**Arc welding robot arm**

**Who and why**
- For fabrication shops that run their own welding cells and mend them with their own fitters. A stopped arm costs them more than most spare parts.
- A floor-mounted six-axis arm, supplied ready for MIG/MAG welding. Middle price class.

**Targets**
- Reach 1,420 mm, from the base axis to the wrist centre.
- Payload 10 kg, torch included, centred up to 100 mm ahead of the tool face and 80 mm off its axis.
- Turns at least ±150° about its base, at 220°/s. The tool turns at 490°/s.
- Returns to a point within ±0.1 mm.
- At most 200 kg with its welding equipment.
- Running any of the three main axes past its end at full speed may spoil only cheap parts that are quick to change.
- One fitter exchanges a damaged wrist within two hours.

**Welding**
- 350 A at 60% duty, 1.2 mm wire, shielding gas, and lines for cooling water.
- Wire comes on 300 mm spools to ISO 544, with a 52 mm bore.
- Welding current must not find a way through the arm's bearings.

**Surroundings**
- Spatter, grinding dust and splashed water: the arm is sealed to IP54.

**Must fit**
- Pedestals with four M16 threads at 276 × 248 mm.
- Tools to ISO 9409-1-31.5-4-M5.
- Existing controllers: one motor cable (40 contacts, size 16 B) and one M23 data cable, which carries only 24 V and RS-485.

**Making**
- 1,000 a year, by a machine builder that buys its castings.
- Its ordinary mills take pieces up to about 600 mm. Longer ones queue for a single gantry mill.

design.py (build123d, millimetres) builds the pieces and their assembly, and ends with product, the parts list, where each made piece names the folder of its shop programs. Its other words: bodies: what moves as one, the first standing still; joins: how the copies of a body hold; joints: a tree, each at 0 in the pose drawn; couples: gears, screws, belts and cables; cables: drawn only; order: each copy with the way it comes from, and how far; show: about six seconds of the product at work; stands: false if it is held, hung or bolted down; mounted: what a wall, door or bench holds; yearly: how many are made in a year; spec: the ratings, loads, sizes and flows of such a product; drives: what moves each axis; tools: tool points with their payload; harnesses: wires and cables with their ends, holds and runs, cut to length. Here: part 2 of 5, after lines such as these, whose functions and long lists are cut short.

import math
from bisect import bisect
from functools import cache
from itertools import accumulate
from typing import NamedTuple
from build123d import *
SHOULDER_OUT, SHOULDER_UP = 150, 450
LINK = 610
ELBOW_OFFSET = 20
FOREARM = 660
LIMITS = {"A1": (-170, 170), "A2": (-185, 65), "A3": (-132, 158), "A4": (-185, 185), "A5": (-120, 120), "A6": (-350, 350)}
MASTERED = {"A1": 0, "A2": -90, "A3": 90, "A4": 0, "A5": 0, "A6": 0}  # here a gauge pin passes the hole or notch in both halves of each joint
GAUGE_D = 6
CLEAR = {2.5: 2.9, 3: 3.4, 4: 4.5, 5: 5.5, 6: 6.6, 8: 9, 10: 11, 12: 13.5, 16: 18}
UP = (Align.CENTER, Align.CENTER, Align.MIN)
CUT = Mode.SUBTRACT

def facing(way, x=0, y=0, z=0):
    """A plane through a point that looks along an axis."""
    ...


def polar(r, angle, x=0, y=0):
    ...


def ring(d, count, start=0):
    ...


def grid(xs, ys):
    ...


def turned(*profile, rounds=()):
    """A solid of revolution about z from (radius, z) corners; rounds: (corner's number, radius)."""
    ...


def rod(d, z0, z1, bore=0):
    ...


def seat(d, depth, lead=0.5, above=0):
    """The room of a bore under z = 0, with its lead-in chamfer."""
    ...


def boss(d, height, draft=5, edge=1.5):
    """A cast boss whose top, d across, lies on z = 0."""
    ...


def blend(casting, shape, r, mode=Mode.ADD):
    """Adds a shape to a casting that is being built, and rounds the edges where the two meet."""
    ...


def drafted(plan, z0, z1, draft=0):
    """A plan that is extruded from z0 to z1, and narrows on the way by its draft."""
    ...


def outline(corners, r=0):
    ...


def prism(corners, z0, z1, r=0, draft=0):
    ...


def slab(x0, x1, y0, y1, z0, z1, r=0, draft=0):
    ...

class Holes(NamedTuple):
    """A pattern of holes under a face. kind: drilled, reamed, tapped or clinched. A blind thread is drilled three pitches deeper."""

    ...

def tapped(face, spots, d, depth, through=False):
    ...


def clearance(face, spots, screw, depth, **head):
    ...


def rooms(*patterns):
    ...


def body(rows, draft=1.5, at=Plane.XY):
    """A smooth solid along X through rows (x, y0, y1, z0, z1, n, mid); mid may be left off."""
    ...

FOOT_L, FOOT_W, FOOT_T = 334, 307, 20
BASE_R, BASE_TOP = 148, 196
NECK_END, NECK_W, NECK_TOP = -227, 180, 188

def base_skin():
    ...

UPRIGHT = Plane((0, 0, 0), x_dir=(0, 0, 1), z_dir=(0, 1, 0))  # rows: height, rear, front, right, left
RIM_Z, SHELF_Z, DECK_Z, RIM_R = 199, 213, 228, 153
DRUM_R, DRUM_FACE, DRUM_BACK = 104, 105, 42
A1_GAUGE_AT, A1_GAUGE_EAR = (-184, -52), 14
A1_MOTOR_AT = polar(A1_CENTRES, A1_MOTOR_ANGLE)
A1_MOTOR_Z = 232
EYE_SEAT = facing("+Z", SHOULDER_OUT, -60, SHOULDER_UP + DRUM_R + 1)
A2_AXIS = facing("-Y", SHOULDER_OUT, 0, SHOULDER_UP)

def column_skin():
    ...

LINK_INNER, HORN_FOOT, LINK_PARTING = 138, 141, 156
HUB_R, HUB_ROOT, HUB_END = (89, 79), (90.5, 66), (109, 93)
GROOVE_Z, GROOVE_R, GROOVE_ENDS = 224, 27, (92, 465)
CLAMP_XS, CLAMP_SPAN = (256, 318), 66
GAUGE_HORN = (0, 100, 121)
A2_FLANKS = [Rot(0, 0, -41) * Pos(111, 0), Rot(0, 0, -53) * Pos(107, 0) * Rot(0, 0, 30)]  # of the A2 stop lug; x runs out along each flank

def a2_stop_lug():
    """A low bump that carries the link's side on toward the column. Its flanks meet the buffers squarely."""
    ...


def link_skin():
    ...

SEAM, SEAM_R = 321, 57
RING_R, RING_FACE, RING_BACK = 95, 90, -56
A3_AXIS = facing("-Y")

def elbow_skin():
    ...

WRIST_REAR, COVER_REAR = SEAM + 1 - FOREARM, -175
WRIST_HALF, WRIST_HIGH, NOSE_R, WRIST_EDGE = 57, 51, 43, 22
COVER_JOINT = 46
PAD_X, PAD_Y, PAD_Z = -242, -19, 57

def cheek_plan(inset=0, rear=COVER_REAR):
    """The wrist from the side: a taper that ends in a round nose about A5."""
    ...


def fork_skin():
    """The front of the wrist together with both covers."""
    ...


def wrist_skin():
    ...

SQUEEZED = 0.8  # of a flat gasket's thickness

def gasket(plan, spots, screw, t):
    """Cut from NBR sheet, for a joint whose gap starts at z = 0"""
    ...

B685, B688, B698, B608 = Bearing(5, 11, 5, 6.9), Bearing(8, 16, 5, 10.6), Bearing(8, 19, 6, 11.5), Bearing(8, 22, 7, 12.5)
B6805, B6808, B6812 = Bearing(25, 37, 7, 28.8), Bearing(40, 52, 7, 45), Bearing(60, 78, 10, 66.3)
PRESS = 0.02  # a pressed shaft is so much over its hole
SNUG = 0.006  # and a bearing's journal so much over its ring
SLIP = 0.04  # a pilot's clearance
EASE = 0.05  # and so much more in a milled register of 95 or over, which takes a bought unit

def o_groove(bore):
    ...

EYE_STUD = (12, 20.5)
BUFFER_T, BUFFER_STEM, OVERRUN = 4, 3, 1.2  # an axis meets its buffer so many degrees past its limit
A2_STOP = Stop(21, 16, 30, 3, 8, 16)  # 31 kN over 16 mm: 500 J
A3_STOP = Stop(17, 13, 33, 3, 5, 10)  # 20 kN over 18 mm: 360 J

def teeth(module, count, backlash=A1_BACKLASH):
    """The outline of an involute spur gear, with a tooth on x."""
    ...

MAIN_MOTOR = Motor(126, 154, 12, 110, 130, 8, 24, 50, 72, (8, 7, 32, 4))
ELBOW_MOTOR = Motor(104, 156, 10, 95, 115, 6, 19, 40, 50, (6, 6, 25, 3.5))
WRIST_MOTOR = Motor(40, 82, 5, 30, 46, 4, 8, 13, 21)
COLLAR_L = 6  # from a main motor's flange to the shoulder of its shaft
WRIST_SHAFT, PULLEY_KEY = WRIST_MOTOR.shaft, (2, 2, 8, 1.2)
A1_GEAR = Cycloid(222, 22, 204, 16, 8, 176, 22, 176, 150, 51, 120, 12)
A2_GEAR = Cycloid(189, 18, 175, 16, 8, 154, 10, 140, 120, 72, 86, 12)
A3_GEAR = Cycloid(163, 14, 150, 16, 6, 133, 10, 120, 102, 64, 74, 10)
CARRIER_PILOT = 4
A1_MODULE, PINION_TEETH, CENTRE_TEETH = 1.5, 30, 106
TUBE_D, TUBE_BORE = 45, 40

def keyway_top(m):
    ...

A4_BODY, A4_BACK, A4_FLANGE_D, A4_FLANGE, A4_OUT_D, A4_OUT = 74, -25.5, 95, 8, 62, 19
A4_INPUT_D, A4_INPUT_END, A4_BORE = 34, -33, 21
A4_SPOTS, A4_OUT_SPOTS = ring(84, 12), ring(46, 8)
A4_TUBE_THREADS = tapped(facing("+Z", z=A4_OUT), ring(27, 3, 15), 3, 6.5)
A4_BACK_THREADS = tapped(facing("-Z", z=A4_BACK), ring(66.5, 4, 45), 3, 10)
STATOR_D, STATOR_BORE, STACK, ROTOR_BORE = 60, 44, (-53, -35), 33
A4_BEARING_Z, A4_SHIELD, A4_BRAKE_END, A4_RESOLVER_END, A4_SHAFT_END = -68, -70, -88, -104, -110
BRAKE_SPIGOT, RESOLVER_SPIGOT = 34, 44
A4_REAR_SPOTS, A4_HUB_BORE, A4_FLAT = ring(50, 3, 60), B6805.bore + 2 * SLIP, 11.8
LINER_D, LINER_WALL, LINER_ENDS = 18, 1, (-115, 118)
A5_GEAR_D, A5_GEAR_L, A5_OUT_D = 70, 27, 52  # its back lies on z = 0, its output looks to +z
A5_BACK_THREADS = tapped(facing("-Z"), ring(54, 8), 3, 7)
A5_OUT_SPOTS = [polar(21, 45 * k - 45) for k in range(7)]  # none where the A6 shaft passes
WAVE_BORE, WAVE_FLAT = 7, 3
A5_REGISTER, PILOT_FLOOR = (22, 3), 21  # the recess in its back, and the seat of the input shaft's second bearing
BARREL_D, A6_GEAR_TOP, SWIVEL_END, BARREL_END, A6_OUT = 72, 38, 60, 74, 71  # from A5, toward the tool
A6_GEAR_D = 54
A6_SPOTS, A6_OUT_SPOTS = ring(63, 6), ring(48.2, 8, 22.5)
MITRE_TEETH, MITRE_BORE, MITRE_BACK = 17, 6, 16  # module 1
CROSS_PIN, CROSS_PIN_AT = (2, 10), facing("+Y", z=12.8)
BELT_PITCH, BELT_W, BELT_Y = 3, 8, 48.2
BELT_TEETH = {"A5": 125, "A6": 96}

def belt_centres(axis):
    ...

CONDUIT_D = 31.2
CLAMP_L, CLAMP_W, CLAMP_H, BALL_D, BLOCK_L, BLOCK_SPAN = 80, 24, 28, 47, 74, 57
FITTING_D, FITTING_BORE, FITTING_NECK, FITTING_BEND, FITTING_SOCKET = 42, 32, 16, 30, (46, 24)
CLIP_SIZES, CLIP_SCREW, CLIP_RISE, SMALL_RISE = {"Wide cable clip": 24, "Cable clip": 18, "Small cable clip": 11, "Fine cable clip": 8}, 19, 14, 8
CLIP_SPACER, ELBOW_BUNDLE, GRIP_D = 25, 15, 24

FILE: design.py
def make_elbow_clamp():
    """A block with round ends."""
    with BuildPart() as clamp:
        for inset, z0, z1 in ((0, -CLAMP_H, -0.4), (1.6, -0.4, 0.4), (0, 0.4, CLAMP_H)):
            with BuildSketch(Plane.XY.offset(z0)):
                RectangleRounded(CLAMP_W - inset, BLOCK_L - inset, 10 - inset / 2)
            extrude(amount=z1 - z0)
        add(facing("+X") * rod(FITTING_D, -CLAMP_W, CLAMP_W), mode=CUT)
        with GridLocations(0, BLOCK_SPAN, 1, 2):
            Hole(CLEAR[6] / 2)
    return clamp.part


FITTING_MOUTH = Pos(-FITTING_NECK - FITTING_BEND, -FITTING_BEND - FITTING_SOCKET[1] / 2) * Rot(0, 0, 90)


def make_conduit_elbow():
    """Turns the conduit's end to the middle of the way that A3 swings it"""
    with BuildPart() as elbow:
        with BuildSketch(facing("-X", -FITTING_NECK)):
            Circle(FITTING_D / 2 - 1)
            Circle(FITTING_BORE / 2, mode=CUT)
        revolve(axis=Axis((-FITTING_NECK, -FITTING_BEND, 0), (0, 0, 1)), revolution_arc=90)
        with Locations(facing("+X")):  # the neck, with the collar that lies against the clamp
            add([rod(FITTING_D, -FITTING_NECK, CLAMP_W / 2, FITTING_BORE), rod(FITTING_SOCKET[0], -FITTING_NECK, -CLAMP_W / 2, FITTING_BORE)])
        add(FITTING_MOUTH * (facing("+X") * rod(FITTING_SOCKET[0], -FITTING_SOCKET[1] / 2, FITTING_SOCKET[1] / 2, CONDUIT_D)))
    return elbow.part


# ---------------------------------------------------------------- Base
A1_SEAT = 146  # where the column lies on the reducer's flange
SHELF_TOP = A1_SEAT - A1_GEAR.face + CARRIER_PILOT
SHELF_UNDER, SHELF_HUB, BASE_BORE = 77, 166, 280
A1_SEAL, CARRIER_RING, UNDER_CARRIER = (TUBE_D, 62, 8), 80, facing("-Z", z=SHELF_TOP - CARRIER_PILOT)
A1_SEAL_DEPTH, BASE_TUNNEL = A1_SEAL[2] + 2, (-70, 70, 14, 176)
STOP_R, STOP_ANGLE, STOP_PIN_D, STOP_BOSS = 125, 120, 24, (44, 53)
STOP_PIN_HOLE = Holes(facing("+Z", z=SHELF_TOP - 2), [polar(STOP_R, STOP_ANGLE)], STOP_PIN_D, 40, "reamed")
STOP_DRIFT_HOLE = STOP_PIN_HOLE._replace(d=8, depth=STOP_BOSS[1], kind="drilled", through=True)  # a bent pin is driven out through it
OIL_RISER = Holes(facing("+Z", z=SHELF_TOP - CARRIER_PILOT), [(36, 0)], 4, 9, through=True)
OIL_DRAIN_THREAD = tapped(facing("+X", BASE_R + 0.5, 0, 85), [(0, 0)], 14, 13)
OIL_GALLERY = Holes(OIL_DRAIN_THREAD.face, [(0, 0)], 10, 112.5)
WEEP = (12, 3)  # a groove under the foot, which lets water out
BASE_GAUGE = Holes(facing("+Z", z=BASE_TOP), [A1_GAUGE_AT], GAUGE_D, 10, "reamed")
BASE_CLIP = facing("-Z", -108, 0, SHELF_UNDER)
ANCHOR_HOLES = clearance(facing("+Z", z=FOOT_T - 1.5), grid((-138, 138), (-124, 124)), 16, FOOT_T - 1.5, counterbore=(32, 2))
BASE_PIN_HOLES = Holes(facing("-Z"), [(148, 88), (-100, -138)], 12, FOOT_T, "reamed", True)
BASE_CARRIER_HOLES = clearance(facing("-Z", z=SHELF_UNDER), A1_GEAR.out_spots(), A1_GEAR.out_screw, SHELF_TOP - CARRIER_PILOT - SHELF_UNDER)
BASE_DRAINS = clearance(facing("+Z", z=SHELF_TOP - 4), ring(240, 6, 30), 8, SHELF_TOP - SHELF_UNDER - 8)
BASE_CLIP_THREAD = tapped(BASE_CLIP, [(0, CLIP_SCREW)], 6, 12)
BOX_THREADS = tapped(facing("-X", NECK_END), grid((-78, 78), (-40, -160)), 5, 13)
BASE_EARTH_THREAD = BOX_THREADS._replace(spots=[(-78, -62)])


@cache
def base_rooms():
    """The room over the shelf, and the room under it with the tunnel to the connection box."""
    r, hub = BASE_BORE / 2, SHELF_HUB / 2
    rib = OIL_GALLERY.face * turned((0, hub - BASE_R), (7.5, hub - BASE_R), (9.5, hub + 6 - BASE_R), (12, 0), (0, 0))
    stop_boss = STOP_PIN_HOLE.places(-STOP_BOSS[1])[0] * Rot(180, 0, 0) * boss(*STOP_BOSS, draft=1.5, edge=4)
    with BuildPart() as upper:
        add(turned((0, SHELF_TOP), (hub, SHELF_TOP), (hub + 8, SHELF_TOP - 4), (r, SHELF_TOP - 4), (r, BASE_TOP + 1), (0, BASE_TOP + 1), rounds=[(3, 3)]))
        add([stop_boss, rib], mode=CUT)
    with BuildPart() as lower:
        add(turned((0, -1), (r + 1, -1), (r, SHELF_UNDER + 4), (hub + 8, SHELF_UNDER + 4), (hub, SHELF_UNDER), (0, SHELF_UNDER), rounds=[(2, 5)]))
        add(facing("+X") * slab(*BASE_TUNNEL, NECK_END - 1, -100, r=8) - rod(BASE_BORE + 18, SHELF_UNDER + 2, BASE_TOP))
        add([BASE_CLIP * slab(-11, 11, -10, 28, 0, -8, r=5), stop_boss, rib], mode=CUT)
    return upper.part, lower.part


def base_body():
    return base_skin() + BASE_GAUGE.places()[0] * boss(20, 10, draft=10)


@cache
def make_base():
    with BuildPart() as base:
        add(base_body())
        add(list(base_rooms()), mode=CUT)
        add(Pos(0, 0, SHELF_TOP) * seat(A1_GEAR.carrier_d + EASE, CARRIER_PILOT), mode=CUT)
        add(UNDER_CARRIER * o_groove(CARRIER_RING), mode=CUT)
        add(Pos(0, 0, SHELF_TOP - CARRIER_PILOT) * seat(A1_SEAL[1], A1_SEAL_DEPTH), mode=CUT)
        with BuildSketch(OIL_RISER.face):  # leads the oil from above the seal to the drain
            SlotArc(Edge.make_line((0, 0), OIL_RISER.spots[0]), OIL_RISER.d + 1)
        extrude(amount=A1_SEAL[2] - A1_SEAL_DEPTH, mode=CUT)
        add(slab(-WEEP[0] / 2, WEEP[0] / 2, 0, FOOT_W, 0, WEEP[1]), mode=CUT)
        add(rod(TUBE_D + 7, SHELF_UNDER, SHELF_TOP), mode=CUT)
        add(rooms(ANCHOR_HOLES, BASE_PIN_HOLES, BASE_CARRIER_HOLES, BASE_DRAINS, BASE_CLIP_THREAD, BOX_THREADS, BASE_EARTH_THREAD, BASE_GAUGE, OIL_RISER, OIL_DRAIN_THREAD, STOP_PIN_HOLE), mode=CUT)
        add(rooms(OIL_GALLERY, STOP_DRIFT_HOLE), mode=CUT)
    return base.part


STOP_TIP_D, STOP_TIP, STOP_SLEEVE_D = 16, (49, 60), 20  # the tip's ends are measured from the boss
STOP_PIN_R, STOP_PIN_FOOT = STOP_PIN_D / 2 + PRESS, -STOP_PIN_HOLE.depth
STOP_PIN = [(STOP_PIN_R - 1, STOP_PIN_FOOT), (STOP_PIN_R, STOP_PIN_FOOT + 3), (STOP_PIN_R, STOP_TIP[0] - 8), (STOP_TIP_D / 2, STOP_TIP[0] - 0.5), (STOP_TIP_D / 2, STOP_TIP[1] - 0.5),
            (STOP_TIP_D / 2 - 0.5, STOP_TIP[1])]


def make_a1_stop_pin():
    """Tough, and not hardened: a crash bends it, at 40 kN over 16 mm or 600 J, and it is then replaced"""
    return turned((0, STOP_PIN_FOOT), *STOP_PIN, (0, STOP_TIP[1]))


# ---------------------------------------------------------------- Column
A2_SEAT, A2_MOTOR_Y = 80, DRUM_BACK - 2
DRUM_BORE, PILOT_DEPTH = 192, 3.5
A2_FLOOR, A2_MOTOR_BORE, A2_PAD_D = A2_SEAT - A2_GEAR.spigot - 2, MAIN_MOTOR.pilot - 3, 152
PINION_ROOM, PINION_FLOOR, GEAR_ROOM_D, GEAR_ROOF = 56, 169, 170, 208
A1_REGISTER_DEPTH = PINION_FLOOR - A1_SEAT + 2  # it runs out above the cast floor of the pinion's room, and leaves no fin
STOP_LUG, STOP_LUG_T, STOP_LUG_H = Rot(0, 0, STOP_ANGLE - 180) * facing("-Z", z=A1_SEAT).location, 18, 13
CENTRE_BEARING_Z = GEAR_ROOF - 6
CLIPS = [Pos(x, y, A1_MOTOR_Z) * Rot(0, 0, turn) for x, y, turn in ((-152, -72, -80), (-78, -160, -20))]
EARTH_FACE = facing("-Y", -35, -124, 264)
CORE_WINDOW, WINDOW_AXES = Plane((-88, -96, 310), x_dir=(-0.29, 0.19, 0.94), z_dir=(-0.55, -0.84, 0)), (39, 15)
A2_RIB_R, A2_RIB_TOP = (DRUM_BORE / 2 + 1, 122), LINK_INNER - 3
A2_BUFFERS = [Rot(0, 0, side * OVERRUN - limit) * flank * Pos(-8, side * A2_STOP.length, A2_RIB_TOP - 12) * Rot(90 * side, 0, 0) for limit, flank, side in zip(LIMITS["A2"], A2_FLANKS, (1, -1))]
A2_GAUGE_R, A2_RIB_MIDDLE = 109, polar(108, 192)
COLUMN_GAUGES = [Holes(facing("-Z", z=RIM_Z), [(A1_GAUGE_AT[0], -A1_GAUGE_AT[1])], GAUGE_D, SHELF_Z - RIM_Z, "reamed", True),
                 Holes(A2_AXIS.offset(A2_RIB_TOP), [polar(A2_GAUGE_R, GAUGE_HORN[1] - MASTERED["A2"])], GAUGE_D, 10, "reamed")]
SLING_EAR = [(-142, 30), (-142, 176), (-80, 176), (-80, 30)]
SLING_THREADS = tapped(facing("+Z", z=SHELF_Z), [(-120, -111), (-122, 156)], EYE_STUD[0], SHELF_Z - RIM_Z, through=True)  # for the swivel eyes of the sling's two rear legs
A1_CASE_THREADS = tapped(facing("-Z", z=A1_SEAT), A1_GEAR.spots(), A1_GEAR.screw, 15)
A1_FILL_THREAD = Holes(facing("+Z", z=DECK_Z - 2), [(-60, -17)], 14, DECK_Z - 2 - GEAR_ROOF, "tapped", True, counterbore=(24, 6))
A1_MOTOR_THREADS = tapped(facing("+Z", *A1_MOTOR_AT, A1_MOTOR_Z), MAIN_MOTOR.spots(), MAIN_MOTOR.screw, 15)
CLIP_THREADS = tapped(facing("+Z", z=A1_MOTOR_Z), [tuple((clip * Pos(0, CLIP_SCREW)).position)[:2] for clip in CLIPS], 6, 12)
SPOOL_THREADS = tapped(facing("+Z", z=SHELF_Z + 2), grid((-76, 22), (184, 206)), 8, SHELF_Z + 2 - RIM_Z, through=True)
SHELF_DRAINS = clearance(facing("+Z", z=SHELF_Z), [(-170, -30), (-168, 12), (-144, -92)], 6, SHELF_Z - RIM_Z)
EYE_THREAD = tapped(EYE_SEAT, [(0, 0)], EYE_STUD[0], EYE_STUD[1] + 3)
A2_CASE_THREADS = tapped(A2_AXIS.offset(A2_SEAT), A2_GEAR.spots(), A2_GEAR.screw, 14)
A2_MOTOR_THREADS = tapped(facing("+Y", SHOULDER_OUT, -A2_MOTOR_Y, SHOULDER_UP), MAIN_MOTOR.spots(), MAIN_MOTOR.screw, 15)
A2_BUFFER_THREADS = [A2_STOP.thread(A2_AXIS.location * place) for place in A2_BUFFERS]
EARTH_THREADS = tapped(EARTH_FACE, [(0, 9), (0, -7)], 5, 20, through=True)
UPRIGHT_CLIP = facing("+Y", -32, -40, 338)
UPRIGHT_CLIP_THREAD = tapped(UPRIGHT_CLIP, [(0, CLIP_SCREW)], 6, 20, through=True)
TOP_CLIP = Plane((0, -CLIP_RISE, 415), x_dir=(0, 0, 1), z_dir=(0, 1, 0))  # holds the harness on the axis of A1
TOP_CLIP_THREAD = tapped(TOP_CLIP.offset(-CLIP_SPACER), [(0, CLIP_SCREW)], 6, 20, through=True)


def clip_pad(height):
    return slab(-13, 13, -10, CLIP_SCREW + 10, -height, 0, r=8, draft=3)


def a2_stop_rib():
    """An arc beside the drum, with a buffer on each end; the link arm hides it"""
    inner, outer = A2_RIB_R
    with BuildPart() as rib:
        add(turned((inner, 74), (DRUM_R - 3, 74), (outer, 98), (outer, A2_RIB_TOP), (inner, A2_RIB_TOP), rounds=[(2, 8), (3, 3)]))
        for place in A2_BUFFERS:
            split(bisect_by=Plane(place), keep=Keep.BOTTOM)
        backs = [[tuple((place * Pos(x, 0, z)).position)[:2] for x, z in ((-11, 0), (12, 0), (9, -27))] for place in A2_BUFFERS]
        add(prism(backs[0] + backs[1][::-1] + [A2_RIB_MIDDLE], A2_RIB_TOP - 24, A2_RIB_TOP - 0.5))  # a web behind both seats
    return A2_AXIS * rib.part


@cache
def column_body():
    with BuildPart() as column:
        add(column_skin())
        with Locations(facing("-Z", z=A1_SEAT)):  # the skirt that takes the reducer, with a boss for the pinion
            add(boss(A1_GEAR.flange_d, 56, draft=2, edge=0))
            add(Pos(A1_MOTOR_AT[0], -A1_MOTOR_AT[1], -14) * boss(PINION_ROOM + 11, 42, draft=2, edge=4))
        with Locations(STOP_LUG):  # the lug that meets the stop pin, under a boss that passes over it
            add(prism([(96, -44), (138, -18), (138, 18), (96, 44)], -56, -STOP_LUG_H, r=10, draft=1.5))
            add(slab(100, 136.5, -STOP_LUG_T / 2, STOP_LUG_T / 2, -STOP_LUG_H, 0, r=2, draft=1.5))
        add(prism(SLING_EAR, RIM_Z, SHELF_Z, r=20, draft=4))
        add([UPRIGHT_CLIP * clip_pad(22), TOP_CLIP_THREAD.places()[0] * boss(20, 16, edge=0), *(place * boss(16, A1_MOTOR_Z - RIM_Z, draft=3, edge=0) for place in CLIP_THREADS.places())])
        add(EYE_SEAT * boss(32, 14, edge=0))
        add(a2_stop_rib())
        add(EARTH_FACE * slab(-13, 13, -19, 21, -16, 0, r=6, draft=5))
        add(A2_AXIS * rod(A2_PAD_D, A2_MOTOR_Y, DRUM_BACK + 2))
    return column.part


@cache
def column_rooms():
    """The gear room under the deck, and the hollow of the upright, which opens through an oval window and a core hole."""
    with BuildPart() as gears:
        add(turned((0, A1_SEAT - 1), (GEAR_ROOM_D / 2, A1_SEAT - 1), (GEAR_ROOM_D / 2, GEAR_ROOF), (0, GEAR_ROOF), rounds=[(2, 5)]))
        add(facing("-Z", z=CENTRE_BEARING_Z) * boss(B6812.outside + 16, 8, draft=15), mode=CUT)
        add(Pos(A1_MOTOR_AT) * rod(PINION_ROOM, PINION_FLOOR, A1_MOTOR_Z + 1))
    with BuildPart() as hollow:
        add(body([(DECK_Z + 4, -109, 114, -119, -44, 2.3), (300, -104, 167, -102, -49, 2.7), (350, -85, 202, -96, -52, 3.2), (400, -42, 190, -94, -53, 3.8), (462, 18, 150, -94, -53, 4)], at=UPRIGHT))
        add(A2_AXIS * rod(2 * DRUM_R + 2, 0, DRUM_FACE), mode=CUT)
        add(body([(DECK_Z + 6, 56, 126, -84, 25, 2.3), (270, 60, 134, -82, 8, 2.4), (320, 72, 148, -80, -30, 2.6)], at=UPRIGHT))
        for depth, flare in ((-18, -3), (18, 4)):
            with BuildSketch(CORE_WINDOW.offset(depth)):
                Ellipse(*(half + flare for half in WINDOW_AXES))
        loft()
        add(facing("+Y", 20, 0, 345) * rod(40, -70, -30))
    return gears.part, hollow.part


@cache
def make_column():
    with BuildPart() as column:
        add(column_body())
        add(list(column_rooms()), mode=CUT)
        add(facing("-Z", z=A1_SEAT) * seat(A1_GEAR.spigot_d + EASE, A1_REGISTER_DEPTH), mode=CUT)
        add(A1_MOTOR_THREADS.face * seat(MAIN_MOTOR.pilot + EASE, PILOT_DEPTH), mode=CUT)
        add(Pos(0, 0, DECK_Z - 2) * (seat(TUBE_D + 1, 20) + rod(TUBE_D + 9, 0, 8)), mode=CUT)
        add(facing("-Z", z=CENTRE_BEARING_Z) * (seat(B6812.seat, B6812.width + 0.2) + rod(B6812.outside - 6, -B6812.width - 1, 0)), mode=CUT)
        add(A2_AXIS * rod(DRUM_BORE, A2_SEAT, DRUM_FACE + 2), mode=CUT)
        add(A2_CASE_THREADS.face * seat(A2_GEAR.spigot_d + EASE, A2_SEAT - A2_FLOOR), mode=CUT)
        add(A2_MOTOR_THREADS.face * (seat(MAIN_MOTOR.pilot + EASE, PILOT_DEPTH) + rod(A2_MOTOR_BORE, -40, 0)), mode=CUT)
        add(rooms(A1_CASE_THREADS, A1_MOTOR_THREADS, CLIP_THREADS, SPOOL_THREADS, SHELF_DRAINS, EYE_THREAD, A2_CASE_THREADS, A2_MOTOR_THREADS, *A2_BUFFER_THREADS, EARTH_THREADS,
                  UPRIGHT_CLIP_THREAD, TOP_CLIP_THREAD, A1_FILL_THREAD, SLING_THREADS, *COLUMN_GAUGES), mode=CUT)
    return column.part


TUBE_L, TUBE_TOP, TUBE_PRESS_D = 146, 177, TUBE_D + 1.08  # under and over the deck
TUBE_OUTSIDE = [(TUBE_D / 2, TUBE_TOP), (TUBE_D / 2, 4), (TUBE_D / 2 + 3, 4), (TUBE_D / 2 + 4, 3), (TUBE_D / 2 + 4, 0), (TUBE_PRESS_D / 2, 0), (TUBE_PRESS_D / 2, -13), (TUBE_D / 2, -15),
                (TUBE_D / 2, 5 - TUBE_L), (TUBE_D / 2 - 1.7, -TUBE_L)]


def make_a1_cable_tube():
    """Keeps the oil out of the middle of A1, and houses the whole length over which the harness twists"""
    return turned(*TUBE_OUTSIDE, (TUBE_BORE / 2, -TUBE_L), (TUBE_BORE / 2, TUBE_TOP))


PINION_L, PINION_FACE, PINION_HUB, PINION_BORE = MAIN_MOTOR.shaft_l - COLLAR_L + 1, 20, 39, MAIN_MOTOR.shaft + 0.02


@cache
def make_a1_pinion():
    """The reducer's input gear, ground and paired with its centre gear"""
    with BuildPart() as pinion:
        extrude(teeth(A1_MODULE, PINION_TEETH), amount=PINION_FACE, dir=(0, 0, 1))
        add(turned((0, 0), (PINION_HUB / 2, 0), (PINION_HUB / 2, PINION_L - 1), (PINION_HUB / 2 - 1, PINION_L), (0, PINION_L)))
        add(Pos(0, 0, PINION_L) * seat(PINION_BORE, PINION_L), mode=CUT)
        add(slab(0, keyway_top(MAIN_MOTOR), -MAIN_MOTOR.key[0] / 2, MAIN_MOTOR.key[0] / 2, 0, PINION_L), mode=CUT)
    return pinion.part


# ---------------------------------------------------------------- Link arm
A3_SEAT, A3_MOTOR_Y = 68, 38
LINK_FACE = (A2_SEAT + A2_GEAR.face, A3_SEAT + A3_GEAR.face)
MAIN_SEALS = ((A2_GEAR.nose_d, 160, 13), (A3_GEAR.nose_d, 140, 13))
DISH_FLOOR, PLUG_SEAT, LINK_RELIEF, OIL_GROOVE = (185, 169), (191, 172), (40, 8), (12, 3)
SHOULDER_DISH, ELBOW_DISH = (-9, 67, 73), ((LINK + 2, 46), (546, 25))  # their floors: an ellipse's middle and half axes; two circles' middles and radii
DISH_DRAFT, DISH_RISE = 15, 45
PLUG_SPOTS = ([(24, -24), (-63, -19)], [(LINK + 28, 0), (LINK - 58, 0)])
PLUG_THREADS = [tapped(facing("+Z", z=z), spots, 14, 15) for z, spots in zip(PLUG_SEAT, PLUG_SPOTS)]
OIL_WAYS = [Holes(facing("+Z", z=z), spots, 6, z + 4 - face, through=True) for z, spots, face in zip(PLUG_SEAT, PLUG_SPOTS, LINK_FACE)]
CARRIER_THREADS = [tapped(facing("-Z", x, 0, z), g.out_spots(), g.out_screw, deep) for x, z, g, deep in zip((0, LINK), LINK_FACE, (A2_GEAR, A3_GEAR), (21, 19))]
CLAMP_THREADS = tapped(facing("+Z", z=GROOVE_Z), grid(CLAMP_XS, (-CLAMP_SPAN / 2, CLAMP_SPAN / 2)), 6, 14)
LINK_DRAINS = clearance(facing("-Z", z=LINK_INNER), grid((220, 350), (-8, 8)), 6, 66)  # under the conduit
SCALLOP_D, SCALLOP_L = 12, 9
SCALLOPS = [ring(2 * r + 4, 24, 7.5) for r in HUB_R]
A3_STOP_R, A3_RIB_W, A3_RIB_END = 105, 20, HUB_END[1] + 1
LINK_GAUGES = [Holes(facing("-Z", z=HORN_FOOT), [polar(A2_GAUGE_R, -GAUGE_HORN[1])], GAUGE_D, LINK_PARTING + 6 - HORN_FOOT, "reamed", True),
               Holes(facing("-Z", z=A3_RIB_END), [(LINK - A3_STOP_R, 0)], GAUGE_D, 10, "reamed")]
TUNNEL_ROWS = [(34, -40, 40, 188, 199, 3), (62, -48, 48, 182, 203, 3.5), (104, -58, 58, 151, 207, 4.5), (150, -52, 52, 145, 197, 5), (220, -42, 42, 145, 190, 5), (330, -36, 36, 145, 190, 5),
               (410, -39, 39, 145, 198, 5), (470, -42, 42, 145, 204, 4.5), (520, -36, 36, 156, 199, 3.5), (556, -31, 31, 169, 191, 3.5)]


def plug_bosses():
    return [place * boss(23, 12, draft=12) for plugs in PLUG_THREADS for place in plugs.places()]


def dishes():
    """An oval bowl at the shoulder, and an egg-shaped one at the elbow."""
    (x, *axes), ((x0, r0), (x1, r1)) = SHOULDER_DISH, ELBOW_DISH
    with BuildPart() as oval:
        for rise in (0, DISH_RISE):
            with BuildSketch(facing("+Z", x, 0, DISH_FLOOR[0] + rise)):
                Ellipse(*(half + rise * math.tan(math.radians(DISH_DRAFT)) for half in axes))
        loft()
        fillet(oval.faces().sort_by(Axis.Z)[0].edges(), 3)
    turn = 90 + math.degrees(math.asin((r0 - r1) / (x0 - x1)))
    with BuildPart() as egg:
        with BuildSketch(Plane.XY.offset(DISH_FLOOR[1])):
            with BuildLine():
                large, small = CenterArc((x0, 0), r0, -turn, 2 * turn), CenterArc((x1, 0), r1, turn, 360 - 2 * turn)
                Line(large @ 1, small @ 0)
                Line(small @ 1, large @ 0)
            make_face()
        extrude(amount=DISH_RISE, taper=-DISH_DRAFT)
        fillet(egg.faces().sort_by(Axis.Z)[0].edges(), 3)
    return oval.part, egg.part


@cache
def link_body():
    with BuildPart() as link:
        add(link_skin())
        for dish in dishes():
            blend(link, dish, 2.5, CUT)
        add(plug_bosses())
        add(slab(LINK - A3_STOP_R - 15, LINK - 62, -A3_RIB_W / 2 - 0.7, A3_RIB_W / 2 + 0.7, LINK_INNER + 4, A3_RIB_END, r=3, draft=1.2))  # meets the elbow's buffers
    return link.part


@cache
def link_room():
    """The tunnel that joins the two dishes."""
    return body(TUNNEL_ROWS) - plug_bosses()


@cache
def make_link_arm():
    with BuildPart() as link:
        add(link_body())
        add(a2_stop_lug())
        add(link_room(), mode=CUT)
        for x, end, face, g, seal, scallops in zip((0, LINK), HUB_END, LINK_FACE, (A2_GEAR, A3_GEAR), MAIN_SEALS, SCALLOPS):
            mouth, floor = facing("-Z", x, 0, end), face - CARRIER_PILOT - end
            add(mouth * (seat(seal[1], seal[2] + 1) + rod(g.nose_d + 6, -floor, 0) + Pos(0, 0, -floor) * seat(g.carrier_d + EASE, CARRIER_PILOT) + rod(LINK_RELIEF[0], end - face - LINK_RELIEF[1], 0)), mode=CUT)
            add([mouth * Pos(spot) * rod(SCALLOP_D, -SCALLOP_L, 1) for spot in scallops], mode=CUT)
        for x, face, spots in zip((0, LINK), LINK_FACE, PLUG_SPOTS):  # leads the oil from the filler over the carrier's face to its bore
            with BuildSketch(Plane.XY.offset(face)):
                SlotArc(Edge.make_line((x, 0), spots[0]), OIL_GROOVE[0])
            extrude(amount=OIL_GROOVE[1], mode=CUT)
        add([slab(x - 13, x + 13, -50, 50, GROOVE_Z, GROOVE_Z + 10) for x in CLAMP_XS], mode=CUT)
        add(rooms(*CARRIER_THREADS, *PLUG_THREADS, CLAMP_THREADS, LINK_DRAINS, *LINK_GAUGES), mode=CUT)
        add(rooms(*OIL_WAYS), mode=CUT)
    return link.part


# ---------------------------------------------------------------- Elbow housing
RING_BORE, MOTOR_POCKET, A3_FLOOR, A3_MOTOR_BORE = 167, 136, A3_SEAT - A3_GEAR.spigot - 1, ELBOW_MOTOR.pilot - 3
A4_AXIS = facing("+X", SEAM, 0, ELBOW_OFFSET)
BRACKET_PAD = facing("-Y", 162, -69, 22).rotated((0, 11, 0))
CABLE_HOLE = Holes(BRACKET_PAD, [(10, 11)], 22, 22, through=True)
ELBOW_EARTH_THREAD = tapped(BRACKET_PAD, [(-12, 12)], 5, 23, through=True)
ELBOW_EARTH = ELBOW_EARTH_THREAD.places(-ELBOW_EARTH_THREAD.depth)[0] * Rot(180, 0, 0)
HATCH = facing("+Y", 160, 61, ELBOW_OFFSET)
HATCH_D, HATCH_COVER_D, HATCH_GASKET = 64, 88, 2
FEEDER_THREADS = tapped(facing("+Z", z=88), grid((96, 210), (-24, 24)), 6, 14)
ELBOW_CLIP = facing("-Z", 135, -20, -47).rotated((0, 0, 112))
ELBOW_CLIP_THREAD = tapped(ELBOW_CLIP, [(0, CLIP_SCREW)], 6, 13, through=True)
INNER_CLIP = facing("+Y", 143, -34, 3 - CLIP_SCREW).rotated((0, 180, 0))  # holds the wrist's harness where it starts to twist
INNER_CLIP_THREAD = tapped(INNER_CLIP, [(0, CLIP_SCREW)], 6, 12)
A3_CASE_THREADS = tapped(A3_AXIS.offset(A3_SEAT), A3_GEAR.spots(), A3_GEAR.screw, 18)
A3_MOTOR_THREADS = tapped(facing("+Y", y=-A3_MOTOR_Y), ELBOW_MOTOR.spots(), ELBOW_MOTOR.screw, 12)
A3_LUG_TOP, A3_LUG_FACE = 121, A3_RIB_W / 2 + A3_STOP.length
A3_STOPS = [(Rot(0, 0, limit - 180 + side * OVERRUN), side) for limit, side in zip(LIMITS["A3"], (-1, 1))]  # the link arm's way at each stop, and the buffer's side
A3_BUFFER_THREADS = [A3_STOP.thread(A3_AXIS.location * turn * Pos(A3_STOP_R - 5, side * A3_LUG_FACE, A3_LUG_TOP - 14) * Rot(90 * side, 0, 0)) for turn, side in A3_STOPS]
ELBOW_GAUGES = [Holes(A3_AXIS.offset(RING_FACE), [polar(A3_STOP_R, MASTERED["A3"] - 180)], GAUGE_D, 14, "reamed", True),
                Holes(A4_AXIS, [(0, 1 - SEAM_R)], GAUGE_D, 6, through=True)]
A4_THREADS = tapped(A4_AXIS, A4_SPOTS, 3, 9)
BRACKET_THREADS = tapped(BRACKET_PAD, grid((-22, 24), (-24, 26)), 5, 9)
HATCH_THREADS = tapped(HATCH, ring(76, 4, 45), 4, 8)


@cache
def elbow_body():
    with BuildPart() as elbow:
        add(elbow_skin())
        for place in FEEDER_THREADS.places():
            blend(elbow, place * boss(22, 22, edge=0), 4)
        pad = slab(-37, 37, -38, 38, -30, 0, r=10, draft=5)
        blend(elbow, BRACKET_PAD * pad.fillet(2, pad.edges().group_by(Axis.Z)[-1]), 5)
        add(ELBOW_CLIP * clip_pad(14))
        add(HATCH * boss(HATCH_COVER_D, 28, edge=0))
        with Locations(A3_AXIS):
            for reach, z0, z1 in (((75, 113), 44, RING_FACE - 1), ((86, 113), RING_FACE - 1, A3_LUG_TOP)):  # the block that backs both stops
                add(prism([tuple((turn * Pos(x, side * A3_LUG_FACE)).position)[:2] for turn, side in A3_STOPS for x in reach[::side]], z0, z1, r=2))
            add(Rot(0, 0, MASTERED["A3"] - 180) * prism([(68, -30), (A3_STOP_R + 9, -7), (A3_STOP_R + 9, 7), (68, 30)], RING_FACE - ELBOW_GAUGES[0].depth, RING_FACE, r=6))
    return elbow.part


@cache
def elbow_rooms():
    """The hollow of the forearm, and the pocket of the A3 motor"""
    with BuildPart() as hollow:
        add(body([(80, -52, 45, -46, 69, 2.5), (130, -53, 50, -38, 69, 2.3), (200, -52, 52, -34, 70, 2.2), (250, -52, 52, -32, 72, 2.15), (SEAM - 18, -51, 51, -31, 71, 2)]))
        add(HATCH * rod(HATCH_D, -30, 1))
        add([ELBOW_EARTH * boss(14, 10, draft=10, edge=0), INNER_CLIP_THREAD.places()[0] * boss(16, 22, edge=0)], mode=CUT)
    return hollow.part, A3_AXIS * turned((0, RING_BACK - 1), (MOTOR_POCKET / 2 + 2, RING_BACK - 1), (MOTOR_POCKET / 2, A3_MOTOR_Y - 3), (0, A3_MOTOR_Y - 3))


@cache
def make_elbow_housing():
    with BuildPart() as elbow:
        add(elbow_body())
        add(list(elbow_rooms()), mode=CUT)
        add(A4_AXIS * (rod(130, 0, 10) + seat(A4_BODY, 24)), mode=CUT)
        add(A3_AXIS * rod(RING_BORE, A3_SEAT, RING_FACE + 2), mode=CUT)
        add(A3_CASE_THREADS.face * seat(A3_GEAR.spigot_d + EASE, A3_SEAT - A3_FLOOR), mode=CUT)
        add(A3_MOTOR_THREADS.face * (rod(MOTOR_POCKET - 3, 0, 5) + seat(ELBOW_MOTOR.pilot + EASE, PILOT_DEPTH) + rod(A3_MOTOR_BORE, -24, 0)), mode=CUT)
        add(rooms(FEEDER_THREADS, A3_CASE_THREADS, A3_MOTOR_THREADS, *A3_BUFFER_THREADS, A4_THREADS, BRACKET_THREADS, CABLE_HOLE, HATCH_THREADS, ELBOW_CLIP_THREAD,
                  INNER_CLIP_THREAD, ELBOW_EARTH_THREAD, *ELBOW_GAUGES), mode=CUT)
    return elbow.part


SHEET = 2

def make_hatch_cover():
    with BuildPart() as cover:
        Cylinder(HATCH_COVER_D / 2, SHEET, align=UP)
        with Locations(*HATCH_THREADS.spots):
            Hole(CLEAR[4] / 2)
    return cover.part


def make_hatch_gasket():
    return gasket(Circle(HATCH_COVER_D / 2) - Circle(HATCH_D / 2), HATCH_THREADS.spots, 4, HATCH_GASKET)


A4_STEP = -62
A4_CAN_OUTSIDE = [(36, A4_BACK), (36.5, A4_BACK - 0.5), (36.5, A4_STEP), (29.5, A4_STEP), (29.5, A4_SHIELD + 0.5), (29, A4_SHIELD)]
A4_CAN_INSIDE = [(STATOR_D / 2 + 0.5, A4_BACK), (STATOR_D / 2, A4_BACK - 0.5), (STATOR_D / 2, STACK[0]), (28.5, STACK[0]), (28.5, -59), (19, -59), (B6805.seat / 2, -59.5),
                 (B6805.seat / 2, A4_BEARING_Z), (BRAKE_SPIGOT / 2, A4_BEARING_Z), (BRAKE_SPIGOT / 2, A4_SHIELD)]
A4_CAN_HOLES = clearance(facing("-Z", z=A4_STEP), A4_BACK_THREADS.spots, 3, A4_BACK - A4_STEP)
A4_BRAKE_THREADS = tapped(facing("-Z", z=A4_SHIELD), A4_REAR_SPOTS, 3, 7)
A4_LEAD_NOTCH = (32, 10, -54)  # from the axis, diameter, floor


def make_a4_motor_housing():
    with BuildPart() as can:
        add(turned(*A4_CAN_OUTSIDE, *A4_CAN_INSIDE[::-1]))
        add([Pos(0, A4_LEAD_NOTCH[0]) * rod(A4_LEAD_NOTCH[1], A4_SHIELD, A4_LEAD_NOTCH[2]), *rooms(A4_CAN_HOLES, A4_BRAKE_THREADS)], mode=CUT)
    return can.part


A4_JOURNAL, A4_CUP, A4_FLAT_END = (B6805.bore + 2 * SNUG) / 2, (A4_INPUT_D - 3 * PRESS) / 2, A4_BEARING_Z + 0.3
A4_SHAFT_OUTSIDE = [(A4_JOURNAL - 0.5, A4_SHAFT_END), (A4_JOURNAL, A4_SHAFT_END + 1), (A4_JOURNAL, A4_BEARING_Z + B6805.width), (14.2, A4_BEARING_Z + B6805.width), (14.2, STACK[0] - 1),
                    (16, STACK[0] - 1), ((ROTOR_BORE - SLIP) / 2, STACK[0]), ((ROTOR_BORE - SLIP) / 2, STACK[1]), (20, STACK[1]), (20, A4_BACK - 1)]
A4_SHAFT_INSIDE = [(17.5, A4_BACK - 1), (A4_CUP, A4_BACK - 1.5), (A4_CUP, A4_INPUT_END), (A4_BORE / 2, A4_INPUT_END), (A4_BORE / 2, A4_SHAFT_END)]


def make_a4_rotor_shaft():
    with BuildPart() as hollow_shaft:
        add(turned(*A4_SHAFT_OUTSIDE, *A4_SHAFT_INSIDE))
        add(slab(A4_FLAT, 14, -8, 8, A4_SHAFT_END, A4_FLAT_END), mode=CUT)  # drives brake disc and resolver
    return hollow_shaft.part


def make_a4_cable_tube():
    return rod(LINER_D, *LINER_ENDS, LINER_D - 2 * LINER_WALL)


TUBE_FLANGE_D, TUBE_FLANGE_T, BRAZE_GAP = 34, 4, 0.05
TUBE_FLANGE_HOLES = clearance(A4_TUBE_THREADS.face.offset(TUBE_FLANGE_T), A4_TUBE_THREADS.spots, 3, TUBE_FLANGE_T)


def make_tube_flange():
    """Brazed to the A4 cable tube, and screwed to the reducer's output"""
    with BuildPart() as flange:
        add(rod(TUBE_FLANGE_D, A4_OUT, A4_OUT + TUBE_FLANGE_T, LINER_D + BRAZE_GAP))
        add(rooms(TUBE_FLANGE_HOLES), mode=CUT)
    return flange.part


# ---------------------------------------------------------------- Wrist
CROTCH, FORK_RIGHT, FORK_LEFT = -70, -34, 39
WRIST_SEAT = SEAM + A4_OUT - FOREARM
WRIST_WALL, WRIST_EYE, SKIRT_BORE, BACK_FACE_D = 10, 36, 99, 57
CAP_D, CAP_RIM_D = 56, 59
CROTCH_FLOOR, CROTCH_RECESS, CROTCH_R = facing("+X", CROTCH - 1.5), (-30, 33, -42.5, 42.5), 10.5
COVER_GASKET = 1
BODY_JOINT = COVER_JOINT - SQUEEZED * COVER_GASKET
POCKET_INSET, POCKET_Y, TRUNNION_Y, LEDGE_Y, BAY_Y = 12, 43, 40, 39, 32
MOTOR_X = {axis: -belt_centres(axis) for axis in BELT_TEETH}
BAY = (-171, -79)
SIDES = {"A5": facing("+Y"), "A6": facing("-Y")}  # the side that carries each belt; z looks outward
COVER_SPOTS = [(NOSE_R - 7.5, 0), *[(x, side * z) for x, z in ((-2, 35.5), (-83, 39.3), (-167, 43)) for side in (1, -1)]]
PLATE_SPOTS = grid((-13, 13), (-28, 28))
COVER_THREADS = {axis: [tapped(side.offset(BODY_JOINT), COVER_SPOTS[:3], 3, BODY_JOINT - inner, through=True), tapped(side.offset(BODY_JOINT), COVER_SPOTS[3:], 3, 8)]
                 for (axis, side), inner in zip(SIDES.items(), (FORK_LEFT, -FORK_RIGHT))}
PLATE_THREADS = {axis: tapped(side.offset(LEDGE_Y), [(MOTOR_X[axis] + x, y) for x, y in PLATE_SPOTS], 4, LEDGE_Y - BAY_Y + 1, through=True) for axis, side in SIDES.items()}
WRIST_HOLES = clearance(facing("-X", WRIST_SEAT), A4_OUT_SPOTS, 4, WRIST_WALL)
A5_GEAR_HOLES = clearance(SIDES["A5"].offset(POCKET_Y), A5_BACK_THREADS.spots, 3, POCKET_Y - FORK_LEFT)
TRUNNION_D = 60
TRUNNION_THREADS = tapped(SIDES["A6"].offset(TRUNNION_Y), ring(52, 4, 45), 3, TRUNNION_Y + FORK_RIGHT, through=True)
SERVICE = facing("+Y", -250, 60.5)  # a hatch for the wires, their grip, and the screws that hold the whole wrist on A4
SERVICE_COVER, SERVICE_OPENING = (114, 62, 8), (94, 42, 6)
SERVICE_THREADS = tapped(SERVICE, grid((-48, 0, 48), (-26, 26)), 3, 5.5)
RIB_THREADS = tapped(facing("+Z", z=PAD_Z + 0.6), [(-302, 4), (-273, 4)], 3, 3)
WRIST_GAUGE = Holes(facing("-X", WRIST_REAR), [(0, SEAM_R - 1)], GAUGE_D, 6, through=True)
A5_GAUGE_R, A5_GAUGE_ANGLE = 41.8, 45
CHEEK_GAUGE = Holes(SIDES["A5"].offset(BODY_JOINT), [polar(A5_GAUGE_R, A5_GAUGE_ANGLE)], 4, BODY_JOINT - FORK_LEFT + 0.5, through=True)


def belt_pocket():
    with BuildSketch() as pocket:
        add(cheek_plan(POCKET_INSET, BAY[0]))
        fillet(pocket.vertices().group_by(Axis.X)[0], 4.5)
    return pocket.sketch


def ledge():
    return outline([(BAY[0] + 0.5, -34), (BAY[1], -34), (BAY[1], 34), (BAY[0] + 0.5, 34)], 4.5)


def motor_window(axis):
    """Passes this side's motor with its sockets, and lets a finger reach the plugs of the other."""
    x, other = MOTOR_X[axis], sum(MOTOR_X.values()) - MOTOR_X[axis]
    with BuildSketch() as window:
        add(outline([(BAY[0] + 1.5, -22), (BAY[1] - 1.5, -22), (BAY[1] - 1.5, 22), (BAY[0] + 1.5, 22)]))
        add(outline([(x - 8.5, -33), (x + 8.5, -33), (x + 8.5, 0), (x - 8.5, 0)]))
        add(outline([(other - 12, 0), (other + 12, 0), (other + 12, 33), (other - 12, 33)]))
        fillet(window.vertices(), 4.5)
    return window.sketch


@cache
def wrist_hollow():
    """Takes the motors and their wires"""
    with BuildPart() as hollow:
        for x, wide, high, r in ((WRIST_SEAT + WRIST_WALL + 2, 51, 51, 46), (-230, 52, 48.5, 25), (-196, 52, 47, 20), (COVER_REAR - 3, BAY_Y, 46, 6), (CROTCH - 7, BAY_Y, 41.5, 6)):
            with BuildSketch(Plane.YZ.offset(x)):
                RectangleRounded(2 * wide, 2 * high, r)
        loft(ruled=True)
    return hollow.part


def service_way():
    long, high, r = SERVICE_OPENING
    return SERVICE * slab(-long / 2, long / 2, -high / 2, high / 2, -16, 1, r=r)


@cache
def wrist_body(stock=0):
    """The skin less the gap of the fork and the room of both covers."""
    with BuildPart() as wrist:
        add(wrist_skin())
        blend(wrist, slab(CROTCH, 80, FORK_RIGHT, FORK_LEFT, -60, 60, r=6), 3, CUT)
        with BuildSketch(SIDES["A5"].offset(FORK_LEFT)) as recess:  # in the far cheek, behind the swivel
            add(cheek_plan(8, CROTCH + 8))
            Circle(NOSE_R + 1, mode=CUT)
            fillet(recess.vertices(), 4)
        extrude(amount=1, mode=CUT)
        add([side * slab(COVER_REAR - 0.3 + stock, 60, -60, 60, BODY_JOINT + stock, 70) for side in SIDES.values()], mode=CUT)
        with BuildSketch(SERVICE):
            RectangleRounded(*SERVICE_COVER)
        extrude(amount=-16, taper=-10)
    return wrist.part


@cache
def make_wrist_body():
    with BuildPart() as wrist:
        add(wrist_body())
        add(wrist_hollow(), mode=CUT)
        add(facing("-X", WRIST_REAR) * (rod(130, 0, 10) + seat(SKIRT_BORE, WRIST_SEAT - 3 - WRIST_REAR)), mode=CUT)
        add(facing("-X", WRIST_SEAT - 3) * seat(A4_OUT_D, 3), mode=CUT)
        add(facing("+X", WRIST_SEAT) * (rod(WRIST_EYE, 0, WRIST_WALL) + rod(BACK_FACE_D, WRIST_WALL, WRIST_WALL + 4)), mode=CUT)
        add([CROTCH_FLOOR * (rod(CAP_D, -8, 0) + slab(*CROTCH_RECESS, 0, 6, r=CROTCH_R)), service_way()], mode=CUT)
        for axis, side in SIDES.items():
            for plan, floor in ((belt_pocket(), POCKET_Y), (ledge(), LEDGE_Y), (motor_window(axis), BAY_Y - 1)):
                add(side * drafted(plan, floor, COVER_JOINT + 1), mode=CUT)
        add(SIDES["A5"].offset(POCKET_Y) * seat(A5_REGISTER[0], 5, 0.3), mode=CUT)
        add(SIDES["A6"].offset(TRUNNION_Y) * (seat(B6808.bore + 1, 7) + rod(TRUNNION_D + 1, 0, 4)), mode=CUT)
        add(rooms(WRIST_HOLES, A5_GEAR_HOLES, TRUNNION_THREADS, *PLATE_THREADS.values(), *COVER_THREADS["A5"], *COVER_THREADS["A6"], SERVICE_THREADS, WRIST_GAUGE, CHEEK_GAUGE, WEDGE_PEGS, RIB_THREADS), mode=CUT)
    return wrist.part


def make_service_cover():
    with BuildPart() as cover:
        with BuildSketch():
            RectangleRounded(*SERVICE_COVER)
            with Locations(*SERVICE_THREADS.spots):
                Circle(CLEAR[3] / 2, mode=CUT)
        extrude(amount=SHEET)
    return cover.part


def make_service_gasket():
    return gasket(RectangleRounded(*SERVICE_COVER) - RectangleRounded(*SERVICE_OPENING), SERVICE_THREADS.spots, 3, HATCH_GASKET)


def make_cover_gasket():
    with BuildSketch() as rim:
        add(cheek_plan(3.2, COVER_REAR + 0.2))
        add(belt_pocket(), mode=CUT)
    return gasket(rim.sketch, COVER_SPOTS, 3, COVER_GASKET)


WEDGE_W, WEDGE_Z, WEDGE_OVERRUN = 38, (31, 42), 1.5
WEDGE_PEGS = Holes(CROTCH_FLOOR, grid((-11, 11), (36, -36)), 4.1, 2.5)


def make_a5_buffer():
    """A polyurethane wedge in the crotch, whose face lies along the swivel's barrel just past the end of the range"""
    lean = math.radians(LIMITS["A5"][1] + WEDGE_OVERRUN - 90)
    normal = Vector(0, math.sin(lean), math.cos(lean))
    with BuildPart() as wedge:
        add(slab(-WEDGE_W / 2, WEDGE_W / 2, *WEDGE_Z, 0, 12, r=1, draft=2))
        split(bisect_by=Plane(Vector(0, 0, -CROTCH_FLOOR.origin.X) - normal * BARREL_D / 2, z_dir=-normal))
        add([Pos(spot) * turned((0, 0), (2, 0), (1.9, -2.3), (0, -2.3)) for spot in WEDGE_PEGS.spots[::2]])
    return wedge.part


COVER_INSIDE, COVER_RELIEF, COVER_SEAT = 53.5, 54.2, 49.5
COVER_HOLES = clearance(SIDES["A6"].offset(COVER_SEAT), COVER_SPOTS, 3, COVER_SEAT - COVER_JOINT, counterbore=(8, 8))


def cover_hollow():
    return drafted(cheek_plan(POCKET_INSET - 1, BAY[0] - 1), COVER_JOINT - 1.2, COVER_INSIDE, 40)


@cache
def cover_casting(stock=0):
    side = SIDES["A6"]
    with BuildPart() as cover:
        add(fork_skin())
        split(bisect_by=side.offset(COVER_JOINT - stock))
        split(bisect_by=facing("+X", COVER_REAR + 0.1, -COVER_JOINT).rotated((0, 0, 2)))
        add(side * cover_hollow(), mode=CUT)
        add(side * slab(-154, -23, -17, 17, WRIST_HALF + 0.1, WRIST_HALF - 0.5, r=2, draft=30), mode=CUT)  # the name panel
    return cover.part


def pulley_relief():
    """Milled into the cover, where a cast face would come too near the pulleys"""
    with BuildSketch() as relief:
        SlotArc(Edge.make_line((MOTOR_X["A5"], 0), (0, 0)), 34)
    return relief.sketch


@cache
def make_wrist_cover():
    with BuildPart() as cover:
        add(cover_casting())
        add([SIDES["A6"] * drafted(pulley_relief(), COVER_JOINT, COVER_RELIEF), *rooms(COVER_HOLES)], mode=CUT)
    return cover.part


CAP_OUTSIDE = [(CAP_D / 2 - 0.5, -5.5), ((CAP_D - SLIP) / 2, -4.5), ((CAP_D - SLIP) / 2, 0), (CAP_RIM_D / 2, 0), (CAP_RIM_D / 2, 1.5)]


def make_fork_cap():
    """A core plug: it closes the hole that carries the hollow's core, for good"""
    return turned((0, CAP_OUTSIDE[0][1]), *CAP_OUTSIDE, (0, CAP_OUTSIDE[-1][1]))


PLATE_T = POCKET_Y - LEDGE_Y
MOTOR_PLATE_THREADS = tapped(facing("+Z"), WRIST_MOTOR.spots(), WRIST_MOTOR.screw, PLATE_T, through=True)


def make_motor_plate():
    """Slides in its slots to tension the belt"""
    with BuildPart() as plate:
        with BuildSketch():
            RectangleRounded(41, 66, 4.5)
            Circle(WRIST_MOTOR.pilot / 2 + 0.2, mode=CUT)
            with Locations(*PLATE_SPOTS):
                SlotOverall(7.5, CLEAR[4], mode=CUT)
        extrude(amount=-PLATE_T)
        add(rooms(MOTOR_PLATE_THREADS), mode=CUT)
    return plate.part


SWIVEL_RIGHT, SWIVEL_LEFT, SWIVEL_R = FORK_RIGHT + 1, FORK_LEFT - 1, 41.5
A5_OUT_Y, SWIVEL_WEB, GEAR_ROOM = FORK_LEFT - A5_GEAR_L, 19, 22
GEAR_ROOM_DEPTH, A6_FLOOR, A6_SHAFT_WAY = 35, A6_GEAR_TOP - 0.3, B698.seat
SWIVEL_HOLES = clearance(facing("-Y", y=-SWIVEL_WEB), A5_OUT_SPOTS, 4, SWIVEL_WEB + A5_OUT_Y)
SLEEVE_THREADS = tapped(facing("-Y", y=-SWIVEL_WEB), [polar(14.2, a) for a in (-22.5, 112.5, 202.5)], 3, 6)
A6_GEAR_THREADS = tapped(facing("-Z", z=-SWIVEL_END), A6_SPOTS, 3, 8)
SWIVEL_GAUGE = Holes(facing("+Y", y=SWIVEL_LEFT), [polar(A5_GAUGE_R, A5_GAUGE_ANGLE + 90 - MASTERED["A5"])], CHEEK_GAUGE.d, 7, through=True)
SUPPORT_Y = -SWIVEL_RIGHT - B6808.width  # inner side of the bearing on the trunnion


@cache
def swivel_body(stock=0):
    with BuildPart() as swivel:
        add(facing("+Y") * turned((0, SWIVEL_RIGHT - stock), (30 - stock / 2, SWIVEL_RIGHT - stock), (40, SWIVEL_RIGHT + 20), (40, 30), (SWIVEL_R, 32), (SWIVEL_R, SWIVEL_LEFT + stock), (0, SWIVEL_LEFT + stock), rounds=[(2, 60)]))
        add(rod(BARREL_D, -SWIVEL_END - stock, 0))
        split(bisect_by=facing("+Y", y=SWIVEL_RIGHT - stock))
    return swivel.part


@cache
def make_swivel_housing():
    with BuildPart() as swivel:
        add(swivel_body())
        add(facing("+Y", y=A5_OUT_Y + 2) * (rod(A5_GEAR_D + 1, 0, 30) + seat(A5_OUT_D, 2)), mode=CUT)
        add(facing("-Y", y=SWIVEL_RIGHT) * (seat(B6808.seat, B6808.width) + rod(B6808.outside - 2, SWIVEL_RIGHT + SWIVEL_WEB, 0)), mode=CUT)
        add(SLEEVE_THREADS.face * seat(GEAR_ROOM, GEAR_ROOM_DEPTH, 0.3), mode=CUT)
        add(A6_GEAR_THREADS.face * seat(A6_GEAR_D, SWIVEL_END - A6_FLOOR), mode=CUT)
        add(facing("-Z", z=-A6_FLOOR) * (seat(B608.seat, A6_FLOOR - A6_BEARING_TOP, 0.3) + rod(A6_SHAFT_WAY, -A6_FLOOR, 0)), mode=CUT)
        add(rooms(SWIVEL_HOLES, SLEEVE_THREADS, A6_GEAR_THREADS, SWIVEL_GAUGE), mode=CUT)
    return swivel.part


# The turned pieces on the A5 axis have z outward from the wrist's middle
JOURNAL, WAVE_PEG = (WRIST_SHAFT + SNUG) / 2, (WAVE_BORE - 0.025) / 2  # the pegs slide into the wave generators, with retaining compound
TRUNNION_OUTSIDE = [(19.5, SUPPORT_Y), ((B6808.bore - SNUG) / 2, SUPPORT_Y + 1), ((B6808.bore - SNUG) / 2, -SWIVEL_RIGHT), ((B6808.bore + 1 - SLIP) / 2, -SWIVEL_RIGHT),
                    ((B6808.bore + 1 - SLIP) / 2, TRUNNION_Y), (TRUNNION_D / 2, TRUNNION_Y), (TRUNNION_D / 2, POCKET_Y)]
TRUNNION_BORE = 23
TRUNNION_HOLES = clearance(facing("+Z", z=POCKET_Y), TRUNNION_THREADS.spots, 3, POCKET_Y - TRUNNION_Y)


def make_trunnion():
    with BuildPart() as trunnion:
        add(turned((TRUNNION_BORE / 2, SUPPORT_Y), *TRUNNION_OUTSIDE, (TRUNNION_BORE / 2, POCKET_Y)))
        add(rooms(TRUNNION_HOLES), mode=CUT)
    return trunnion.part


SLEEVE_LIP, SLEEVE_END, SLEEVE_FLANGE = 38, 40, 3  # the lip takes the mitre gear's thrust from the outer bearing, and the inner bearing floats
SLEEVE_OUTSIDE = [(10.5, MITRE_BACK - 2), ((GEAR_ROOM - SLIP) / 2, MITRE_BACK - 1.5), ((GEAR_ROOM - SLIP) / 2, SWIVEL_WEB), (17, SWIVEL_WEB), (17, SWIVEL_WEB + SLEEVE_FLANGE), (10.5, SWIVEL_WEB + SLEEVE_FLANGE), (10.5, SLEEVE_END)]
SLEEVE_INSIDE = [(7, SLEEVE_END), (7, SLEEVE_LIP), (B688.easy_seat / 2, SLEEVE_LIP), (B688.easy_seat / 2, MITRE_BACK - 1.5), (8.5, MITRE_BACK - 2)]
SLEEVE_HOLES = clearance(facing("+Z", z=SWIVEL_WEB + SLEEVE_FLANGE), SLEEVE_THREADS.spots, 3, SLEEVE_FLANGE)


def make_bearing_sleeve():
    with BuildPart() as sleeve:
        add(turned(*SLEEVE_OUTSIDE, *SLEEVE_INSIDE))
        add(rooms(SLEEVE_HOLES), mode=CUT)
    return sleeve.part


BUSH_FOOT, BUSH_R = FORK_LEFT - A5_REGISTER[1], (A5_REGISTER[0] - 0.025) / 2
BUSH_OUTSIDE = [(BUSH_R, POCKET_Y), (BUSH_R, BUSH_FOOT + 0.5), (BUSH_R - 0.5, BUSH_FOOT)]
BUSH_INSIDE = [(8.3, POCKET_Y), (B688.easy_seat / 2, POCKET_Y - 0.3), (B688.easy_seat / 2, BUSH_FOOT + 1), (7, BUSH_FOOT + 1), (7, BUSH_FOOT)]


def make_centring_bush():
    """Centres the A5 reducer on the cheek's bore, and carries the input shaft's outer bearing."""
    return turned(*BUSH_OUTSIDE[::-1], *BUSH_INSIDE)


SHAFT_END, PILOT_Y, PILOT_R = LEDGE_Y + WRIST_MOTOR.shaft_l, FORK_LEFT - PILOT_FLOOR, (B685.bore - SNUG) / 2
MITRE_PEG = [(MITRE_BORE / 2 - 0.3, 6.5), ((MITRE_BORE + PRESS) / 2, 7.2), ((MITRE_BORE + PRESS) / 2, MITRE_BACK)]
SHAFT_TIP = [(JOURNAL, SHAFT_END - 0.5), (JOURNAL - 0.4, SHAFT_END)]
A5_PEG_END = FORK_LEFT - 14.5
A5_SHAFT = [(PILOT_R - 0.4, PILOT_Y), (PILOT_R, PILOT_Y + 0.7), (PILOT_R, A5_PEG_END), (WAVE_PEG - 0.4, A5_PEG_END), (WAVE_PEG, A5_PEG_END + 1), (WAVE_PEG, FORK_LEFT - 2),
            (JOURNAL - 0.2, FORK_LEFT - 2), (JOURNAL, FORK_LEFT - 1.5), (JOURNAL, FORK_LEFT + 3), (5, FORK_LEFT + 3), (5, BELT_Y - 5), (JOURNAL, BELT_Y - 5), *SHAFT_TIP]
CROSS_SHAFT = [*MITRE_PEG, (JOURNAL - 0.3, MITRE_BACK), (JOURNAL, MITRE_BACK + 0.5), (JOURNAL, SLEEVE_LIP), (5, SLEEVE_LIP), (5, BELT_Y - 5), (JOURNAL, BELT_Y - 5), *SHAFT_TIP]
A6_BEARING_TOP = A6_GEAR_TOP - 0.1 - B608.width
A6_SHAFT = [*MITRE_PEG, (JOURNAL - 0.3, MITRE_BACK), (JOURNAL, MITRE_BACK + 0.5), (JOURNAL, MITRE_BACK + B698.width), (5, MITRE_BACK + B698.width), (5, A6_BEARING_TOP), (JOURNAL, A6_BEARING_TOP),
            (JOURNAL, A6_GEAR_TOP + 1.5), (JOURNAL - 0.2, A6_GEAR_TOP + 2), (WAVE_PEG, A6_GEAR_TOP + 2), (WAVE_PEG, A6_GEAR_TOP + 13.5), (WAVE_PEG - 0.4, A6_GEAR_TOP + 14.5)]
A5_FLAT, A6_FLAT = (FORK_LEFT - 2, A5_PEG_END - 1), (A6_GEAR_TOP + 2, A6_SHAFT[-1][1] + 1)  # the shoulder and the open end
CROSS_PIN_HOLE = Holes(CROSS_PIN_AT.offset(MITRE_BORE / 2 + 0.1), [(0, 0)], CROSS_PIN[0], MITRE_BORE + 0.2, through=True)
